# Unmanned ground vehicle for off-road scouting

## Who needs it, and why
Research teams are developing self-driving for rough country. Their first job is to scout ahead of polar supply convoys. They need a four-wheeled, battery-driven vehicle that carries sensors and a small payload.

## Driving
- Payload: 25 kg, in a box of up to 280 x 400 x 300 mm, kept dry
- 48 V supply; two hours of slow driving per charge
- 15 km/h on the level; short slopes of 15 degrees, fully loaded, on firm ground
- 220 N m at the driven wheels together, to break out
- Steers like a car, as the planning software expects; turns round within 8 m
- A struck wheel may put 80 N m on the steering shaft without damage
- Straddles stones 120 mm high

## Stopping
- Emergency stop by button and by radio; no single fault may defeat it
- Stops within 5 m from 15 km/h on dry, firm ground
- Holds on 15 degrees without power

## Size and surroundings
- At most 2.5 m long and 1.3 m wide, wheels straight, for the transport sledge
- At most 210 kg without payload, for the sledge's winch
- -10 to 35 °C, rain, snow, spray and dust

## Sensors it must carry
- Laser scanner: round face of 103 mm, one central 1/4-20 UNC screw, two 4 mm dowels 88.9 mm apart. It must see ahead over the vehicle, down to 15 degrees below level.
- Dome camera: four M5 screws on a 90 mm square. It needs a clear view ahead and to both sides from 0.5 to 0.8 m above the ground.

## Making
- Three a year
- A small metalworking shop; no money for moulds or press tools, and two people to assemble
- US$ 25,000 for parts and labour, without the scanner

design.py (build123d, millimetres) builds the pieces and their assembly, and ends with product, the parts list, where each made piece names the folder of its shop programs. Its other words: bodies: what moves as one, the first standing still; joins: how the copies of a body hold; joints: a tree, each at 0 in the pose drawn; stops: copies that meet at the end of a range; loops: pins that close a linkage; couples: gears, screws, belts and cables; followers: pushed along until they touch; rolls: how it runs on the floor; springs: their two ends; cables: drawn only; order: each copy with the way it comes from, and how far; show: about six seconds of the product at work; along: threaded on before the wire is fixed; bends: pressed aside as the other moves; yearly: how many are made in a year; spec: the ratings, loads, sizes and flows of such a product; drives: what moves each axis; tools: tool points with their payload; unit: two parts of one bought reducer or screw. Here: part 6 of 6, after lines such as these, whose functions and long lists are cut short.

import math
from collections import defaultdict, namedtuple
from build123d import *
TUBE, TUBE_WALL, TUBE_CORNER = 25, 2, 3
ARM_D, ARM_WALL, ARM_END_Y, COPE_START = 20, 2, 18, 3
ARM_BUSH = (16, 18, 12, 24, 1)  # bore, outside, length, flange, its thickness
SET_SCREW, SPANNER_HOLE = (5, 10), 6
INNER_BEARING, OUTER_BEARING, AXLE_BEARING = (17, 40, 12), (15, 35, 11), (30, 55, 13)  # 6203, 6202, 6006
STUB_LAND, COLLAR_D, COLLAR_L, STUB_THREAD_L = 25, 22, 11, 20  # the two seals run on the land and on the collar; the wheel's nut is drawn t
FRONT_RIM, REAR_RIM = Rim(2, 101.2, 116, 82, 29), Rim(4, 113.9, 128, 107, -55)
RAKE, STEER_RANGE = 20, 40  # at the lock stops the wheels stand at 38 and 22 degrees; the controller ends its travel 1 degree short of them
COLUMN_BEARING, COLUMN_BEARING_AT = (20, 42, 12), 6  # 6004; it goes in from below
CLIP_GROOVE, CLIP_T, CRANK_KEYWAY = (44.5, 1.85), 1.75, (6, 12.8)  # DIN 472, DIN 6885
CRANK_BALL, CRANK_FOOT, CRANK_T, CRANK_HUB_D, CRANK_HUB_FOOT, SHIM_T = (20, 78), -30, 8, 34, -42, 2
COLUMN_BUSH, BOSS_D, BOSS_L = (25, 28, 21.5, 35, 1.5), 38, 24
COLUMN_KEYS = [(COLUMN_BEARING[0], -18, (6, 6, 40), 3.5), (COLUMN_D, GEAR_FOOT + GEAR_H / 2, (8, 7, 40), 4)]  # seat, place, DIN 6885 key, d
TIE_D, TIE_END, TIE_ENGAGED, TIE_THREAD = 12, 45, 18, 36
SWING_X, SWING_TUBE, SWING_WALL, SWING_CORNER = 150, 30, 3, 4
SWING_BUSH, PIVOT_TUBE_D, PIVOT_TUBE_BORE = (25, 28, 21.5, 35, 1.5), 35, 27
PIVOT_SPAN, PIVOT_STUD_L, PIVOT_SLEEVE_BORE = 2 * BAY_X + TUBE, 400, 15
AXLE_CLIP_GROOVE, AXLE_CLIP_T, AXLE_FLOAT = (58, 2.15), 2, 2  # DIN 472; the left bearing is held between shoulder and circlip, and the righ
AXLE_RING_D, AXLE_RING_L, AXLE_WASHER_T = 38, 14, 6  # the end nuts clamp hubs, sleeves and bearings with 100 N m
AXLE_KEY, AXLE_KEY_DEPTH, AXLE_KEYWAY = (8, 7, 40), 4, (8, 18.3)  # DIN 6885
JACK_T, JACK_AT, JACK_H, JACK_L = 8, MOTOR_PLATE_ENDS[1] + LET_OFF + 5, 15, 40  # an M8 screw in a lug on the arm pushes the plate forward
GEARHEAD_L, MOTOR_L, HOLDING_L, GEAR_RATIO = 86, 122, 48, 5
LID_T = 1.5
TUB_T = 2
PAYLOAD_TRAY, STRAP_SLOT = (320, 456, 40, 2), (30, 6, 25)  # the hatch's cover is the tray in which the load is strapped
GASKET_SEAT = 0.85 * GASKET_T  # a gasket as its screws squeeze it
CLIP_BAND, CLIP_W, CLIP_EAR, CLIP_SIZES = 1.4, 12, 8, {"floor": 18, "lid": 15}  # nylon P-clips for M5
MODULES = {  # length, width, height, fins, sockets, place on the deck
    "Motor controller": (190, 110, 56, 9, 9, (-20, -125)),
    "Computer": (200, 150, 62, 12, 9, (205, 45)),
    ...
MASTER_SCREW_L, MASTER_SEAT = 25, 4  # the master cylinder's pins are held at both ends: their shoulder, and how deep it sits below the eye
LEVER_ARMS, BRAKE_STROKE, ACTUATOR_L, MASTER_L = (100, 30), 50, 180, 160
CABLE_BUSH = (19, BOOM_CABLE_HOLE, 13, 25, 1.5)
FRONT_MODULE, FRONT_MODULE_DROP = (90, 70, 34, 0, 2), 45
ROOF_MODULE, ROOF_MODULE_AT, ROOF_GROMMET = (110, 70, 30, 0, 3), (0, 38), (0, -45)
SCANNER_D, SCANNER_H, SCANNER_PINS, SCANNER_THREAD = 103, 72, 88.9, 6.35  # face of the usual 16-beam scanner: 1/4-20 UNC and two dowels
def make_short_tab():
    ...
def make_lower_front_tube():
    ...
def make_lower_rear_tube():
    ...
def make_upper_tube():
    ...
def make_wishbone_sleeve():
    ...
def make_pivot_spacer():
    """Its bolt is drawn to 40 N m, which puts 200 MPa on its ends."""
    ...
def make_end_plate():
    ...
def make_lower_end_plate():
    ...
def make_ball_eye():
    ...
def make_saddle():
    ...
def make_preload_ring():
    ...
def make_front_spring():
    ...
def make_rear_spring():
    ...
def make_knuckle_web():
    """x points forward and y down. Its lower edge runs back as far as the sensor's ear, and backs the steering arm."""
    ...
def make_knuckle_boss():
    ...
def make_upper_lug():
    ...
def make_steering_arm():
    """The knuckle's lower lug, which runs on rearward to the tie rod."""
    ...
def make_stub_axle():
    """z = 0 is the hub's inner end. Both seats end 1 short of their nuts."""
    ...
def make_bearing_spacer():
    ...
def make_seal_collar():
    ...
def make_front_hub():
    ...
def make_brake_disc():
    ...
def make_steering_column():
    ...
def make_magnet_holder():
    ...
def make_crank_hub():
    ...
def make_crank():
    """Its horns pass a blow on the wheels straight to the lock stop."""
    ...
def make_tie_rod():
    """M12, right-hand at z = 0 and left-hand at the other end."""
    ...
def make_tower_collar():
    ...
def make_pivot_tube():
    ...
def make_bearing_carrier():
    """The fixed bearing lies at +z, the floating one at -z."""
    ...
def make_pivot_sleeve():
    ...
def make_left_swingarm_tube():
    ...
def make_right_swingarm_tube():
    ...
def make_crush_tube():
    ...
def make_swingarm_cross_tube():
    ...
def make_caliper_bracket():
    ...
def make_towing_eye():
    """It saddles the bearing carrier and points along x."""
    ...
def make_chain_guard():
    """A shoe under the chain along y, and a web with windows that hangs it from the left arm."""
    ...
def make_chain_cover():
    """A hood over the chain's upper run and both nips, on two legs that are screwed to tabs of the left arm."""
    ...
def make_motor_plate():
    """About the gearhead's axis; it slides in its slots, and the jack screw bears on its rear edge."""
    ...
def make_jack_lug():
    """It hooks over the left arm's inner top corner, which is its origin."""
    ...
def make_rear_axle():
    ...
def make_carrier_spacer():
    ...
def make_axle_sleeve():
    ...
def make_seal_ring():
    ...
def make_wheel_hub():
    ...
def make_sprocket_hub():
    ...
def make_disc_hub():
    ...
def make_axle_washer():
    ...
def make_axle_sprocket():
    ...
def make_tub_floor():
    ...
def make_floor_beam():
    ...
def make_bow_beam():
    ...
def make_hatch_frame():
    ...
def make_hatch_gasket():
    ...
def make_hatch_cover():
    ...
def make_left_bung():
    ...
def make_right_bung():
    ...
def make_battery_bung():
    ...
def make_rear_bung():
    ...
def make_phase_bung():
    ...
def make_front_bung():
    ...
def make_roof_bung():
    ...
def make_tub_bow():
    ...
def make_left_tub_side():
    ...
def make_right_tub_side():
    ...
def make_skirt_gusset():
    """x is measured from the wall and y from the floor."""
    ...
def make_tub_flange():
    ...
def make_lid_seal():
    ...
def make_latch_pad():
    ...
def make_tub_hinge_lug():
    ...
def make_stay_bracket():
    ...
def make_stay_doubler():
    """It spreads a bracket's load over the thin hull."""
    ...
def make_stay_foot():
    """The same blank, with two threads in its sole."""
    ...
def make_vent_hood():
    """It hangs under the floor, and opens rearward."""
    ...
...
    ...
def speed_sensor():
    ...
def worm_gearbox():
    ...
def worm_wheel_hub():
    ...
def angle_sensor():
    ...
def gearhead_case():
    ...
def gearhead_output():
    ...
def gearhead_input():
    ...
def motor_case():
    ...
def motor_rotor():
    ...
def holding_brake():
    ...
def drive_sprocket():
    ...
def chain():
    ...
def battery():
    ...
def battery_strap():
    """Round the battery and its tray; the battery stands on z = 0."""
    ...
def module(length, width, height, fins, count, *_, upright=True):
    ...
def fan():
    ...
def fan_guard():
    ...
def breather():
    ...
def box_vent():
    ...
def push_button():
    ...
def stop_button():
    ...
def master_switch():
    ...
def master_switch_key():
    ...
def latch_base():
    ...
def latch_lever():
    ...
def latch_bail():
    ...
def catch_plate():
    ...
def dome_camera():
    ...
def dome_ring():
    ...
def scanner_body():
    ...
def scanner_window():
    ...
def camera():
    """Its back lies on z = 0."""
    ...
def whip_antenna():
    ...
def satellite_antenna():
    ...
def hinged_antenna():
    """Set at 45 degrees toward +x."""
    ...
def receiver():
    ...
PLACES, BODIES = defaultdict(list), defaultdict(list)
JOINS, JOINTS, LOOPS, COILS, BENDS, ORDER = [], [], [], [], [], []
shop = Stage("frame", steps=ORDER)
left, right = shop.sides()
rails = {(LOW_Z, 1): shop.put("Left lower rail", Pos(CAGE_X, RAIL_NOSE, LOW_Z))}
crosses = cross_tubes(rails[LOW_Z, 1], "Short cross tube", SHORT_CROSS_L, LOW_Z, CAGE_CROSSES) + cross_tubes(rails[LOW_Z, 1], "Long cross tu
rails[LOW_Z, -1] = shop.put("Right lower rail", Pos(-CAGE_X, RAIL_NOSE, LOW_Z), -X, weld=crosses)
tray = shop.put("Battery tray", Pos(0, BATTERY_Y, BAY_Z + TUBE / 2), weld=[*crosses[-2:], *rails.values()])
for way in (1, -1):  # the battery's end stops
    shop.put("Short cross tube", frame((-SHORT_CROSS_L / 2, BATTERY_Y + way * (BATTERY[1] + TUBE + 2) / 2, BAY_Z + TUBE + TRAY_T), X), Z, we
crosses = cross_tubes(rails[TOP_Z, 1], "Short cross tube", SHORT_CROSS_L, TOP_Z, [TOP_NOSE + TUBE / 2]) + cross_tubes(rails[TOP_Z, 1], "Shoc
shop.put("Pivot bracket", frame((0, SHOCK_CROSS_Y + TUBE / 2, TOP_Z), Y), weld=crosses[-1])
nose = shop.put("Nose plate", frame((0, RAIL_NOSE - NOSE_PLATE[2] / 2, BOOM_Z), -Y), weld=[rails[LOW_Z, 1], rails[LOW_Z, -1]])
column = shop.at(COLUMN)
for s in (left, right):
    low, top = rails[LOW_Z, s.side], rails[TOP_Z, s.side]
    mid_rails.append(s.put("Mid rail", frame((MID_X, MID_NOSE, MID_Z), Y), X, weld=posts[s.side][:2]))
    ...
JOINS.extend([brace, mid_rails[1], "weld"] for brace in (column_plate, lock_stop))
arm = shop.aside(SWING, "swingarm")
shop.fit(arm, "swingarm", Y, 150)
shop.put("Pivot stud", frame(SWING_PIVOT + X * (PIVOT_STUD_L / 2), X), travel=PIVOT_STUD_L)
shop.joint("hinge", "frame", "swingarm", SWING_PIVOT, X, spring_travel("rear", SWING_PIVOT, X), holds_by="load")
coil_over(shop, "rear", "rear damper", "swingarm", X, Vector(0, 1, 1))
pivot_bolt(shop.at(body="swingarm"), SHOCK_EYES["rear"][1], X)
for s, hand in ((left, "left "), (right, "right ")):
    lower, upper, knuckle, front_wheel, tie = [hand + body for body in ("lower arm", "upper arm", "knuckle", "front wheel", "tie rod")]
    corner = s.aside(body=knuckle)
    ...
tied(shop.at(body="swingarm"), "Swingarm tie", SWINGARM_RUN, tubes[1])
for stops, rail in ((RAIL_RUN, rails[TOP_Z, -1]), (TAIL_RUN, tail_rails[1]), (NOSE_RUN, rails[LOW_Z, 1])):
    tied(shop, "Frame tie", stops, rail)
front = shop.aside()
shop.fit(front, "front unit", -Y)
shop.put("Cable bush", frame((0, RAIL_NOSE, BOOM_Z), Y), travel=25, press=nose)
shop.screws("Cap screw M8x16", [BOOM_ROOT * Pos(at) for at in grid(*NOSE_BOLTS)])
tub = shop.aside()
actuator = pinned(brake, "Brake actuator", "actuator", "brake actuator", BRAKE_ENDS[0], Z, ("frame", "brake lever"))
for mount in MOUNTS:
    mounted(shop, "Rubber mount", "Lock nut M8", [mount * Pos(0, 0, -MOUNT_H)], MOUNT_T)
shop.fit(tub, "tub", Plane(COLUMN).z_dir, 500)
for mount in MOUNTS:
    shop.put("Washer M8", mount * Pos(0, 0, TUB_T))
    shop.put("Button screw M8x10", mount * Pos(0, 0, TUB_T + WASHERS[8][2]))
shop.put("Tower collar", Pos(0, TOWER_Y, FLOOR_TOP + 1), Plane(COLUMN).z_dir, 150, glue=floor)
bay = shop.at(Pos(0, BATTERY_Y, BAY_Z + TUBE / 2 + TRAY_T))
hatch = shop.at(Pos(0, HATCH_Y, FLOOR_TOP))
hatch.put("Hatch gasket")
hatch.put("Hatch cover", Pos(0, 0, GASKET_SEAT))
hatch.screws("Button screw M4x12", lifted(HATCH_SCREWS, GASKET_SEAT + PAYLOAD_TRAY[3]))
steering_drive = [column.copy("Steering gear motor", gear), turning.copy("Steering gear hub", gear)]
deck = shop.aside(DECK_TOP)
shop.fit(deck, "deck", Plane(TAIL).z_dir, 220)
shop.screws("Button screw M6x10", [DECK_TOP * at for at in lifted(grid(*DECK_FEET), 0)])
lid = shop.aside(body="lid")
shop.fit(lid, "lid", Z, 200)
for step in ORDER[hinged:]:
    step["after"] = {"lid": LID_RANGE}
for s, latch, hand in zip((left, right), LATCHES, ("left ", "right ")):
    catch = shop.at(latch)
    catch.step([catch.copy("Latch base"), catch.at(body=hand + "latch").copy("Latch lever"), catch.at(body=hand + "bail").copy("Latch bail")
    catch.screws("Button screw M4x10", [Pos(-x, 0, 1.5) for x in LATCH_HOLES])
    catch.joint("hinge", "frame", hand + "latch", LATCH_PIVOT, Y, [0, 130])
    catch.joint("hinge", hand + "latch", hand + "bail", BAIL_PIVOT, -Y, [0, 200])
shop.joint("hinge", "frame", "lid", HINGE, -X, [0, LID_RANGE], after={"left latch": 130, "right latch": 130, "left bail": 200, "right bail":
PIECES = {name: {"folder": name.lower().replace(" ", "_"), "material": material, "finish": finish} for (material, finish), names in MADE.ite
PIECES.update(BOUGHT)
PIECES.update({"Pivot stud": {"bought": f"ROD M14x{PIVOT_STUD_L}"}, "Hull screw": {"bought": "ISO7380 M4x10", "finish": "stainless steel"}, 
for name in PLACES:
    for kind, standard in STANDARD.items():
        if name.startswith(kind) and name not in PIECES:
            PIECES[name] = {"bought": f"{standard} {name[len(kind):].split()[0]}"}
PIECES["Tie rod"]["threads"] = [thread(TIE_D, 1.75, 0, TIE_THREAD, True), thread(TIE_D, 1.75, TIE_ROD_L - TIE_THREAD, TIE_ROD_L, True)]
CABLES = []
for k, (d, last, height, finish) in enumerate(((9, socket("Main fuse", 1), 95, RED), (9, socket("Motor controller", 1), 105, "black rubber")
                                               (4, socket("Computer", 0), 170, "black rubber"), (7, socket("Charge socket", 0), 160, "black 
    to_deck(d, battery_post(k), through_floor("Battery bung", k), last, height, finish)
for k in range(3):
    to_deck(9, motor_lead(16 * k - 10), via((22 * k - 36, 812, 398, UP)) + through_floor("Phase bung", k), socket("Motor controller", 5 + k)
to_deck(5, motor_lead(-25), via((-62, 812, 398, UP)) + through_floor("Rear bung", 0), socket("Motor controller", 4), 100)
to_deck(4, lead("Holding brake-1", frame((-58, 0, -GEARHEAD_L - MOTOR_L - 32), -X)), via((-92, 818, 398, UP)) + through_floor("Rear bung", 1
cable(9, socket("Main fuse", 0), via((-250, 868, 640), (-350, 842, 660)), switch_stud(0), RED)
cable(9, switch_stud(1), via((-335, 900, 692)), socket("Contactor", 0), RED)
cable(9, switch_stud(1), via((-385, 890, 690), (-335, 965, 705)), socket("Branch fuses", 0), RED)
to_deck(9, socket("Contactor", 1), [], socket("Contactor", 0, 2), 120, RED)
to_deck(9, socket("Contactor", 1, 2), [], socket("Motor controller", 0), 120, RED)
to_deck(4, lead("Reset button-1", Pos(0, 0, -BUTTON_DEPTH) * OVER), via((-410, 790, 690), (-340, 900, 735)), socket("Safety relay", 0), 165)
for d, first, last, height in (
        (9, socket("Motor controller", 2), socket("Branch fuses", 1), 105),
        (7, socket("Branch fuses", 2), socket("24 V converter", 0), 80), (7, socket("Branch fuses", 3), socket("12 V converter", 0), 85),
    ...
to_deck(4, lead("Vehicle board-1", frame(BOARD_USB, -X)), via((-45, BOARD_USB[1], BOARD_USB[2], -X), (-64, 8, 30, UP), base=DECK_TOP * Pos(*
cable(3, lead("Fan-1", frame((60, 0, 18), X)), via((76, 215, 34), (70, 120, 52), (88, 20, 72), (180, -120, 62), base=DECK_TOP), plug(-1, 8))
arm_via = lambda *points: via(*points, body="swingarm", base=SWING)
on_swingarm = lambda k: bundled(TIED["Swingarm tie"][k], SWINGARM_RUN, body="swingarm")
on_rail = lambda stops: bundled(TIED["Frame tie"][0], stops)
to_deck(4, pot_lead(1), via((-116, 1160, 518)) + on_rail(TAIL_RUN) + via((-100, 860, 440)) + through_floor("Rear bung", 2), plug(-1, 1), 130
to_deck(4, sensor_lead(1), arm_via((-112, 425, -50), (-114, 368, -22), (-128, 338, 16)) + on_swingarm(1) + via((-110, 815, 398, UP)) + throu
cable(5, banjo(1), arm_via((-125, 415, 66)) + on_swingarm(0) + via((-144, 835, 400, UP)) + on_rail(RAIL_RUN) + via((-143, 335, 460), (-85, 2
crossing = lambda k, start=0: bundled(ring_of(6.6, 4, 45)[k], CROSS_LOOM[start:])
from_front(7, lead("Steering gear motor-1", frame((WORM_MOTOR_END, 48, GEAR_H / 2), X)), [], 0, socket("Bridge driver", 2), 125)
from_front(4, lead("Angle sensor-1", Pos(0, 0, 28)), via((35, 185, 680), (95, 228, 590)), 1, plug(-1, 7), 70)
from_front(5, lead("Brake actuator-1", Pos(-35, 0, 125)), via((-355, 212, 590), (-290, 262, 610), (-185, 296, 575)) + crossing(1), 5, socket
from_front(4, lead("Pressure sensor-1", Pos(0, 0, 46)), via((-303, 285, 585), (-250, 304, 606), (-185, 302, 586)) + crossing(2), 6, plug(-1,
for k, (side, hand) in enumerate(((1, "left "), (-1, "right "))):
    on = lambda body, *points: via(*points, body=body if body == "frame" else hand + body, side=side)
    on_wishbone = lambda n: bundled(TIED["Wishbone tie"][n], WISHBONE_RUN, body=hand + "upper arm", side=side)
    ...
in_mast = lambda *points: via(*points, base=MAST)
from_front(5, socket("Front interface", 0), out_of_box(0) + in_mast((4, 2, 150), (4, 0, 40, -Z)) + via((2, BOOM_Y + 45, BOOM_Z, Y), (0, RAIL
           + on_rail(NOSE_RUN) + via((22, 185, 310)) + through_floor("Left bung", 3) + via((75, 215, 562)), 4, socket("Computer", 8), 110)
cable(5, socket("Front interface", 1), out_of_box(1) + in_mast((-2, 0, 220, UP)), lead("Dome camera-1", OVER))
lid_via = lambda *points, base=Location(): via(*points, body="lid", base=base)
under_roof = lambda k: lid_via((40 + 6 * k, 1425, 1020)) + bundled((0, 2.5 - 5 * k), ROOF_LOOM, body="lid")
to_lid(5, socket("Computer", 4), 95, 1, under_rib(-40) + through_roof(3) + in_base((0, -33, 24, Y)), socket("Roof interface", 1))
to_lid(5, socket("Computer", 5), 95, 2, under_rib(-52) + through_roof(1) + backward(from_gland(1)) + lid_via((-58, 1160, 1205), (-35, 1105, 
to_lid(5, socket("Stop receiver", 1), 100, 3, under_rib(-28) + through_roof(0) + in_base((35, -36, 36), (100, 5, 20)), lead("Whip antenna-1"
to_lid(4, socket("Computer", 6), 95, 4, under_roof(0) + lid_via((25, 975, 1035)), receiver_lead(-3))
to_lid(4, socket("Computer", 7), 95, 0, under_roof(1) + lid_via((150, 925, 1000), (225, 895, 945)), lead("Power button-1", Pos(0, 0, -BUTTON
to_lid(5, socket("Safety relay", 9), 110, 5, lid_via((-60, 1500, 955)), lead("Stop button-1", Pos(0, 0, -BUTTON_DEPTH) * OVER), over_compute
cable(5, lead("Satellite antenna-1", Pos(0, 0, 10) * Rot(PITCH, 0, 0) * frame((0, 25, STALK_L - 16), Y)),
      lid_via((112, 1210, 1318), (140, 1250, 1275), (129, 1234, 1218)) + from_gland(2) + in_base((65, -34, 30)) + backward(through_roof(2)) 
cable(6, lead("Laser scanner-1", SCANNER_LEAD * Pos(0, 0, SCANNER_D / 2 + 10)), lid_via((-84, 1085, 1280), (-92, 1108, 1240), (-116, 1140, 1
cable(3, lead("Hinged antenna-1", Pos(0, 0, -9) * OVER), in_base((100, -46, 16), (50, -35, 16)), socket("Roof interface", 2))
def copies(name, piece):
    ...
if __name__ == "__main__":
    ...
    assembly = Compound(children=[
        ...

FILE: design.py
        *copies("Bearing 6004 outer ring", outer_ring(COLUMN_BEARING)),  # Bearing 6004 outer ring
        *copies("Bearing 6203 inner ring", inner_ring(INNER_BEARING)),  # Bearing 6203 inner ring
        *copies("Bearing 6203 outer ring", outer_ring(INNER_BEARING)),  # Bearing 6203 outer ring
        *copies("Circlip", circlip(CLIP_GROOVE[0], CLIP_T, 4.1, 5.9)),  # Circlip
        *copies("Steering column", make_steering_column()),  # Steering column
        *copies("Column bush", flanged_bush(*COLUMN_BUSH)),  # Column bush
        *copies("Shim", washer(20.1, 28, SHIM_T)),  # Shim
        *copies("Key 6x6x40", parallel_key(*COLUMN_KEYS[0][2])),  # Key 6x6x40
        *copies("Crank hub", make_crank_hub()),  # Crank hub
        *copies("Crank", make_crank()),  # Crank
        *copies("Flange nut M14", flange_nut(14)),  # Flange nut M14
        *copies("Lock nut M14", lock_nut(14)),  # Lock nut M14
        *copies("Pivot tube", make_pivot_tube()),  # Pivot tube
        *copies("Left swingarm tube", make_left_swingarm_tube()),  # Left swingarm tube
        *copies("Right swingarm tube", make_right_swingarm_tube()),  # Right swingarm tube
        *copies("Crush tube", make_crush_tube()),  # Crush tube
        *copies("Swingarm cross tube", make_swingarm_cross_tube()),  # Swingarm cross tube
        *copies("Bearing carrier", make_bearing_carrier()),  # Bearing carrier
        *copies("Towing eye", make_towing_eye()),  # Towing eye
        *copies("Chain guard", make_chain_guard()),  # Chain guard
        *copies("Jack lug", make_jack_lug()),  # Jack lug
        *copies("Caliper bracket", make_caliper_bracket()),  # Caliper bracket
        *copies("Swingarm bush", flanged_bush(*SWING_BUSH)),  # Swingarm bush
        *copies("Pivot sleeve", make_pivot_sleeve()),  # Pivot sleeve
        *copies("Carrier spacer", make_carrier_spacer()),  # Carrier spacer
        *copies("Bearing 6006 inner ring", inner_ring(AXLE_BEARING)),  # Bearing 6006 inner ring
        *copies("Bearing 6006 outer ring", outer_ring(AXLE_BEARING)),  # Bearing 6006 outer ring
        *copies("Axle circlip", circlip(AXLE_CLIP_GROOVE[0], AXLE_CLIP_T, 5, 6.8)),  # Axle circlip
        *copies("Axle seal", shaft_seal(AXLE_RING_D, AXLE_BEARING[1])),  # Axle seal
        *copies("Rear axle", make_rear_axle()),  # Rear axle
        *copies("Seal ring", make_seal_ring()),  # Seal ring
        *copies("Key 8x7x40", parallel_key(*AXLE_KEY)),  # Key 8x7x40
        *copies("Sprocket hub", make_sprocket_hub()),  # Sprocket hub
        *copies("Axle sprocket", make_axle_sprocket()),  # Axle sprocket
        *copies("Hexagon bolt M10x16", hex_bolt(10, 16)),  # Hexagon bolt M10x16
        *copies("Axle sleeve", make_axle_sleeve()),  # Axle sleeve
        *copies("Wheel hub", make_wheel_hub()),  # Wheel hub
        *copies("Wheel stud", wheel_stud()),  # Wheel stud
        *copies("Axle washer", make_axle_washer()),  # Axle washer
        *copies("Lock nut M16", lock_nut(16)),  # Lock nut M16
        *copies("Disc hub", make_disc_hub()),  # Disc hub
        *copies("Brake disc", make_brake_disc()),  # Brake disc
        *copies("Button screw M6x12", button_screw(6, 12)),  # Button screw M6x12
        *copies("Brake caliper", caliper()),  # Brake caliper
        *copies("Cap screw M8x16", cap_screw(8, 16)),  # Cap screw M8x16
        *copies("Speed sensor", speed_sensor()),  # Speed sensor
        *copies("Thin nut M8x1", thin_nut(8)),  # Thin nut M8x1
        *copies("Gearhead", gearhead_case()),  # Gearhead
        *copies("Gearhead output", gearhead_output()),  # Gearhead output
        *copies("Gearhead input", gearhead_input()),  # Gearhead input
        *copies("Motor", motor_case()),  # Motor
        *copies("Motor rotor", motor_rotor()),  # Motor rotor
        *copies("Holding brake", holding_brake()),  # Holding brake
        *copies("Motor plate", make_motor_plate()),  # Motor plate
        *copies("Cap screw M8x20", cap_screw(8, 20)),  # Cap screw M8x20
        *copies("Drive sprocket", drive_sprocket()),  # Drive sprocket
        *copies("Large washer M8", washer(8.4, 35, 2)),  # Large washer M8
        *copies("Button screw M8x16", button_screw(8, 16)),  # Button screw M8x16
        *copies("Chain cover", make_chain_cover()),  # Chain cover
        *copies("Hexagon bolt M10x55", hex_bolt(10, 55)),  # Hexagon bolt M10x55
        *copies("Washer M10", washer(*WASHERS[10])),  # Washer M10
        *copies("Lock nut M10", lock_nut(10)),  # Lock nut M10
        *copies("Chain", chain()),  # Chain
        *copies("Hexagon bolt M8x40", hex_bolt(8, JACK_L)),  # Hexagon bolt M8x40
        *copies("Thin nut M8", thin_nut(8)),  # Thin nut M8
        *copies("Pivot stud", threaded_rod(14, PIVOT_STUD_L)),  # Pivot stud
        *copies("Rear damper", cylinder_body("rear", True)),  # Rear damper
        *copies("Rear damper rod", piston_rod("rear", True)),  # Rear damper rod
        *copies("Rear bump stop", bump_stop()),  # Rear bump stop
        *copies("Rear spring", make_rear_spring()),  # Rear spring
        *copies("Preload ring", make_preload_ring()),  # Preload ring
        *copies("Set screw M5x10", set_screw(*SET_SCREW)),  # Set screw M5x10
        *copies("Pivot spacer", make_pivot_spacer()),  # Pivot spacer
        *copies("Travel sensor", cylinder_body("pot")),  # Travel sensor
        *copies("Travel sensor rod", piston_rod("pot")),  # Travel sensor rod
        *copies("Shoulder screw", shoulder_screw()),  # Shoulder screw
        *copies("Long shoulder screw", shoulder_screw(MASTER_SCREW_L)),  # Long shoulder screw
        *copies("Knuckle web", make_knuckle_web()),  # Knuckle web
        *copies("Knuckle boss", make_knuckle_boss()),  # Knuckle boss
        *copies("Stub axle", make_stub_axle()),  # Stub axle
        *copies("Upper lug", make_upper_lug()),  # Upper lug
        *copies("Steering arm", make_steering_arm()),  # Steering arm
        *copies("Front hub", make_front_hub()),  # Front hub
        *copies("Hub seal", shaft_seal(STUB_LAND, INNER_BEARING[1])),  # Hub seal
        *copies("Bearing spacer", make_bearing_spacer()),  # Bearing spacer
        *copies("Bearing 6202 inner ring", inner_ring(OUTER_BEARING)),  # Bearing 6202 inner ring
        *copies("Bearing 6202 outer ring", outer_ring(OUTER_BEARING)),  # Bearing 6202 outer ring
        *copies("Outer hub seal", shaft_seal(COLLAR_D, OUTER_BEARING[1])),  # Outer hub seal
        *copies("Seal collar", make_seal_collar()),  # Seal collar
        *copies("Lower end plate", make_lower_end_plate()),  # Lower end plate
        *copies("Ball eye", make_ball_eye()),  # Ball eye
        *copies("End plate", make_end_plate()),  # End plate
        *copies("Lower front tube", make_lower_front_tube()),  # Lower front tube
        *copies("Wishbone sleeve", make_wishbone_sleeve()),  # Wishbone sleeve
        *copies("Wishbone bush", flanged_bush(*ARM_BUSH)),  # Wishbone bush
        *copies("Lower rear tube", make_lower_rear_tube()),  # Lower rear tube
        *copies("Saddle", make_saddle()),  # Saddle
        *copies("Short tab", make_short_tab()),  # Short tab
        *copies("Lower ball joint", seated_housing()),  # Lower ball joint
        *copies("Lower ball joint stud", ball_stud()),  # Lower ball joint stud
        *copies("Joint circlip", shaft_circlip()),  # Joint circlip
        *copies("Ball joint", ball_housing(14)),  # Ball joint
        *copies("Ball joint stud", ball_stud()),  # Ball joint stud
        *copies("Thin nut M14x1.5", thin_nut(14)),  # Thin nut M14x1.5
        *copies("Upper tube", make_upper_tube()),  # Upper tube
        *copies("Rod end", ball_housing(TIE_D, True)),  # Rod end
        *copies("Rod end stud", ball_stud()),  # Rod end stud
        *copies("Tie rod", make_tie_rod()),  # Tie rod
        *copies("Thin nut M12", thin_nut(12)),  # Thin nut M12
        *copies("Left-hand nut M12", thin_nut(12)),  # Left-hand nut M12
        *copies("Left-hand rod end", ball_housing(TIE_D, True)),  # Left-hand rod end
        *copies("Left-hand rod end stud", ball_stud()),  # Left-hand rod end stud
        *copies("Front damper", cylinder_body("front", True)),  # Front damper
        *copies("Front damper rod", piston_rod("front", True)),  # Front damper rod
        *copies("Front bump stop", bump_stop()),  # Front bump stop
        *copies("Front spring", make_front_spring()),  # Front spring
        *copies("Front rim", front_rim()),  # Front rim
        *copies("Front valve", tyre_valve(FRONT_RIM.t)),  # Front valve
        *copies("Front tyre", front_tyre()),  # Front tyre
        *copies("Lock nut M6", lock_nut(6)),  # Lock nut M6
        *copies("Rear rim", rear_rim()),  # Rear rim
        *copies("Rear valve", tyre_valve(REAR_RIM.t)),  # Rear valve
        *copies("Rear tyre", rear_tyre()),  # Rear tyre
        *copies("Wishbone tie", cable_tie("Wishbone tie", ARM_D, ARM_D / 2)),  # Wishbone tie
        *copies("Swingarm tie", cable_tie("Swingarm tie", SWING_TUBE, SWING_CORNER)),  # Swingarm tie
        *copies("Frame tie", cable_tie("Frame tie", TUBE, TUBE_CORNER)),  # Frame tie
        *copies("Boom", make_boom()),  # Boom
        *copies("Boom flange", make_boom_flange()),  # Boom flange
        *copies("Mast", make_mast()),  # Mast
        *copies("Dome plate", make_dome_plate()),  # Dome plate
        *copies("Box back", make_box_back()),  # Box back
        *copies("Front bung", make_front_bung()),  # Front bung
        *copies("Cable bush", flanged_bush(*CABLE_BUSH)),  # Cable bush
        *copies("Dome camera", dome_camera()),  # Dome camera
        *copies("Dome ring", dome_ring()),  # Dome ring
        *copies("Button screw M5x10", button_screw(5, 10)),  # Button screw M5x10
        *copies("Front interface", module(*FRONT_MODULE, upright=False)),  # Front interface
        *copies("Button screw M4x8", button_screw(4, 8)),  # Button screw M4x8
        *copies("Front box", make_front_box()),  # Front box
        *copies("Box gasket", make_box_gasket()),  # Box gasket
        *copies("Box vent", box_vent()),  # Box vent
        *copies("Tapping screw 4.2x16", tapping_screw(16)),  # Tapping screw 4.2x16
        *copies("Tub floor", make_tub_floor()),  # Tub floor

        *copies("Tub bow", make_tub_bow()),  # Tub bow
        *copies("Left tub side", make_left_tub_side()),  # Left tub side
        *copies("Right tub side", make_right_tub_side()),  # Right tub side
        *copies("Bow beam", make_bow_beam()),  # Bow beam
        *copies("Floor beam", make_floor_beam()),  # Floor beam
        *copies("Skirt gusset", make_skirt_gusset()),  # Skirt gusset
        *copies("Tub flange", make_tub_flange()),  # Tub flange
        *copies("Stay doubler", make_stay_doubler()),  # Stay doubler
        *copies("Latch pad", make_latch_pad()),  # Latch pad
        *copies("Tub hinge lug", make_tub_hinge_lug()),  # Tub hinge lug
        *copies("Hatch frame", make_hatch_frame()),  # Hatch frame
        *copies("Lid seal", make_lid_seal()),  # Lid seal
        *copies("Floor grommet", grommet(TUB_T)),  # Floor grommet
        *copies("Left bung", make_left_bung()),  # Left bung
        *copies("Right bung", make_right_bung()),  # Right bung
        *copies("Battery bung", make_battery_bung()),  # Battery bung
        *copies("Rear bung", make_rear_bung()),  # Rear bung
        *copies("Phase bung", make_phase_bung()),  # Phase bung
        *copies("Vent hood", make_vent_hood()),  # Vent hood
        *copies("Vent filter", make_vent_filter()),  # Vent filter
        *copies("Fan", fan()),  # Fan
        *copies("Fan guard", fan_guard()),  # Fan guard
        *copies("Tapping screw 4.2x38", tapping_screw(38)),  # Tapping screw 4.2x38
        *copies("Tapping screw 4.2x13", tapping_screw(13)),  # Tapping screw 4.2x13
        *copies("Master switch", master_switch()),  # Master switch
        *copies("Panel nut M22", thin_nut(22, 5)),  # Panel nut M22
        *copies("Master switch key", master_switch_key()),  # Master switch key
        *copies("Reset button", push_button()),  # Reset button
        *copies("Hull screw", button_screw(4, 10)),  # Hull screw
        *copies("Small rubber mount", rubber_mount(20, 6, 18, 6)),  # Small rubber mount
        *copies("P-clip 18", p_clip(CLIP_SIZES["floor"])),  # P-clip 18
        *copies("P-clip 15", p_clip(CLIP_SIZES["lid"])),  # P-clip 15
        *copies("Button screw M5x12", button_screw(5, 12)),  # Button screw M5x12
        *copies("Lock nut M5", lock_nut(5)),  # Lock nut M5
        *copies("Adhesive clip", adhesive_clip()),  # Adhesive clip
        *copies("Brake base", make_brake_base()),  # Brake base
        *copies("Lever post", make_lever_post()),  # Lever post
        *copies("Anchor post", make_anchor_post()),  # Anchor post
        *copies("Master anchor", make_master_anchor()),  # Master anchor
        *copies("Brake lever", make_brake_lever()),  # Brake lever
        *copies("Lever cheek", make_lever_cheek()),  # Lever cheek
        *copies("Large washer M6", washer(6.4, 18, 1.6)),  # Large washer M6
        *copies("Brake actuator", cylinder_body("actuator")),  # Brake actuator
        *copies("Brake actuator rod", piston_rod("actuator")),  # Brake actuator rod
        *copies("Master cylinder", cylinder_body("master")),  # Master cylinder
        *copies("Master cylinder rod", piston_rod("master")),  # Master cylinder rod
        *copies("Pressure sensor", pressure_sensor()),  # Pressure sensor
        *copies("Button screw M6x16", button_screw(6, 16)),  # Button screw M6x16
        *copies("Rubber mount", rubber_mount(30, 8, 20, 7)),  # Rubber mount
        *copies("Lock nut M8", lock_nut(8)),  # Lock nut M8
        *copies("Washer M8", washer(*WASHERS[8])),  # Washer M8
        *copies("Button screw M8x10", button_screw(8, 10)),  # Button screw M8x10
        *copies("Tower collar", make_tower_collar()),  # Tower collar
        *copies("Battery", battery()),  # Battery
        *copies("Battery strap", battery_strap()),  # Battery strap
        *copies("Hatch gasket", make_hatch_gasket()),  # Hatch gasket
        *copies("Hatch cover", make_hatch_cover()),  # Hatch cover
        *copies("Button screw M4x12", button_screw(4, 12)),  # Button screw M4x12
        *copies("Steering gear motor", worm_gearbox()),  # Steering gear motor
        *copies("Steering gear hub", worm_wheel_hub()),  # Steering gear hub
        *copies("Cap screw M6x80", cap_screw(6, 80)),  # Cap screw M6x80
        *copies("Magnet holder", make_magnet_holder()),  # Magnet holder
        *copies("Sensor magnet", magnet()),  # Sensor magnet
        *copies("Angle sensor", angle_sensor()),  # Angle sensor
        *copies("Deck", make_deck()),  # Deck
        *copies("Motor controller", module(*MODULES["Motor controller"])),  # Motor controller
        *copies("Computer", module(*MODULES["Computer"])),  # Computer
        *copies("24 V converter", module(*MODULES["24 V converter"])),  # 24 V converter
        *copies("12 V converter", module(*MODULES["12 V converter"])),  # 12 V converter
        *copies("Bridge driver", module(*MODULES["Bridge driver"])),  # Bridge driver
        *copies("Contactor", module(*MODULES["Contactor"])),  # Contactor
        *copies("Safety relay", module(*MODULES["Safety relay"])),  # Safety relay
        *copies("Stop relay", module(*MODULES["Stop relay"])),  # Stop relay
        *copies("Brake reserve", module(*MODULES["Brake reserve"])),  # Brake reserve
        *copies("Branch fuses", module(*MODULES["Branch fuses"])),  # Branch fuses
        *copies("Outlet fuses", module(*MODULES["Outlet fuses"])),  # Outlet fuses
        *copies("Charge socket", module(*MODULES["Charge socket"])),  # Charge socket
        *copies("Main fuse", module(*MODULES["Main fuse"])),  # Main fuse
        *copies("Stop receiver", module(*MODULES["Stop receiver"])),  # Stop receiver
        *copies("Inertial unit", module(*MODULES["Inertial unit"])),  # Inertial unit
        *copies("Board spacer", standoff()),  # Board spacer
        *copies("Vehicle board", make_vehicle_board()),  # Vehicle board
        *copies("Cap screw M3x6", cap_screw(3, 6)),  # Cap screw M3x6
        *copies("Button screw M6x10", button_screw(6, 10)),  # Button screw M6x10
        *copies("Lid top", make_lid_top()),  # Lid top
        *copies("Left lid side", make_left_lid_side()),  # Left lid side
        *copies("Right lid side", make_right_lid_side()),  # Right lid side
        *copies("Bonnet rib", make_bonnet_rib()),  # Bonnet rib
        *copies("Roof rib", make_roof_rib()),  # Roof rib
        *copies("Roof doubler", make_roof_doubler()),  # Roof doubler
        *copies("Lid bow", make_lid_bow()),  # Lid bow
        *copies("Lid sill", make_lid_sill()),  # Lid sill
        *copies("Lid tail", make_lid_tail()),  # Lid tail
        *copies("Lid hinge lug", make_lid_hinge_lug()),  # Lid hinge lug
        *copies("Stay bracket", make_stay_bracket()),  # Stay bracket
        *copies("Catch plate", catch_plate()),  # Catch plate
        *copies("Button screw M4x10", button_screw(4, 10)),  # Button screw M4x10
        *copies("Lock nut M4", lock_nut(4)),  # Lock nut M4
        *copies("Breather", breather()),  # Breather
        *copies("Panel nut M20", thin_nut(20, 5)),  # Panel nut M20
        *copies("Power button", push_button()),  # Power button
        *copies("Stop button", stop_button()),  # Stop button
        *copies("Receiver gasket", make_receiver_gasket()),  # Receiver gasket
        *copies("Roof receiver", receiver()),  # Roof receiver
        *copies("Roof grommet", grommet(LID_T)),  # Roof grommet
        *copies("Roof bung", make_roof_bung()),  # Roof bung
        *copies("Base floor", make_base_floor()),  # Base floor
        *copies("Roof interface", module(*ROOF_MODULE, upright=False)),  # Roof interface
        *copies("Base cover", make_base_cover()),  # Base cover
        *copies("Base end", make_base_end()),  # Base end
        *copies("Base flange", make_base_flange()),  # Base flange
        *copies("Base gasket", make_base_gasket()),  # Base gasket
        *copies("Hexagon bolt M4x12", hex_bolt(4, 12)),  # Hexagon bolt M4x12
        *copies("Tilt yoke", make_tilt_yoke()),  # Tilt yoke
        *copies("Cable gland", gland()),  # Cable gland
        *copies("Thin nut M12x1.5", thin_nut(12)),  # Thin nut M12x1.5
        *copies("Whip antenna", whip_antenna()),  # Whip antenna
        *copies("Thin nut M16", thin_nut(16)),  # Thin nut M16
        *copies("Satellite antenna", satellite_antenna()),  # Satellite antenna
        *copies("Hinged antenna", hinged_antenna()),  # Hinged antenna
        *copies("Thin nut M6", thin_nut(6)),  # Thin nut M6
        *copies("Scanner housing", make_scanner_housing()),  # Scanner housing
        *copies("Laser scanner", scanner_body()),  # Laser scanner
        *copies("Laser scanner window", scanner_window()),  # Laser scanner window
        *copies("Scanner screw", button_screw(SCANNER_THREAD, 14.3)),  # Scanner screw
        *copies("Camera", camera()),  # Camera
        *copies("Head plate", make_head_plate()),  # Head plate
        *copies("Tilt cradle", make_tilt_cradle()),  # Tilt cradle
        *copies("Tilt spacer", make_tilt_spacer()),  # Tilt spacer
        *copies("Cap screw M8x75", cap_screw(8, 75)),  # Cap screw M8x75
        *copies("Gas spring", cylinder_body("stay")),  # Gas spring
        *copies("Gas spring rod", piston_rod("stay")),  # Gas spring rod
        *copies("Stay foot", make_stay_foot()),  # Stay foot
        *copies("Latch base", latch_base()),  # Latch base
        *copies("Latch lever", latch_lever()),  # Latch lever
        *copies("Latch bail", latch_bail()),  # Latch bail
    ])

product = {
    "name": "Unmanned ground vehicle",
    "yearly": 3,
    "pieces": PIECES,
    "bodies": dict(BODIES),
    "joins": JOINS,
    "joints": JOINTS,
    "stops": [{"joint": "steering", "at": side * STEER_RANGE, "between": ["Crank-1", lock_stop]} for side in (1, -1)],
    "loops": LOOPS,
    "springs": COILS,
    "bends": BENDS,
    "couples": [
        {"follows": "gearhead output", "drive": "rear axle", "between": ["Drive sprocket-1", "Axle sprocket-1"], "belt": "Chain-1"},
        {"follows": "motor rotor", "drive": "gearhead output", "ratio": GEAR_RATIO, "between": ["Gearhead input-1", "Gearhead output-1"], "unit": True},
    ],
    "followers": [{"joint": f"{hand} bail", "between": [f"Latch bail-{k}", f"Catch plate-{k}"], "toward": -1} for k, hand in ((1, "left"), (2, "right"))],
    "rolls": {"along": [0, -1, 0], "driven_by": "rear axle",
              "wheels": [["left front wheel", "Front tyre-1"], ["right front wheel", "Front tyre-2"], ["rear axle", "Rear tyre-1"], ["rear axle", "Rear tyre-2"]]},
    "drives": [
        {"joint": "rear axle", "by": ["Motor-1", "Motor rotor-1"], "rated": 130, "peak": 220, "speed": 1200, "brake": True},
        {"joint": "steering", "by": steering_drive, "rated": 60, "peak": 80, "speed": 60},  # its worm holds the angle; under a blow its limiter slips, as far as the lock stop
        {"joint": "brake actuator rod", "by": actuator, "rated": 400, "peak": 500, "speed": 120, "brake": True},
    ],
    "tools": [{"on": "Hatch cover-1", "at": hatch.spot((0, 0, GASKET_SEAT + PAYLOAD_TRAY[3])), "payload_kg": 25}],
    "cables": CABLES,
    "order": ORDER,
    "show": [
        {"move": {"rear axle": 200, "steering": 38, "left lower arm": 1, "right lower arm": 0}, "seconds": 1.3},
        {"move": {"rear axle": 330, "steering": 0, "left lower arm": 5, "right lower arm": 0}, "seconds": 0.8},
        {"move": {"rear axle": 530, "steering": -38, "left lower arm": 0, "right lower arm": 1}, "seconds": 1.3},
        {"move": {"rear axle": 660, "steering": 0, "left lower arm": 0, "right lower arm": 5, "swingarm": 2}, "seconds": 0.8},
        {"move": {"rear axle": 760, "left lower arm": 0, "right lower arm": 0, "swingarm": 0}, "seconds": 0.8},
        {"move": {"rear axle": 800, "brake actuator rod": BRAKE_STROKE}, "seconds": 1},
    ],
    "spec": {"grams": 165000, "volts": 48, "run_hours": 2, "loads": [{"joint": "rear axle", "newton_metres": 220}, {"joint": "steering", "newton_metres": 80}]},
}
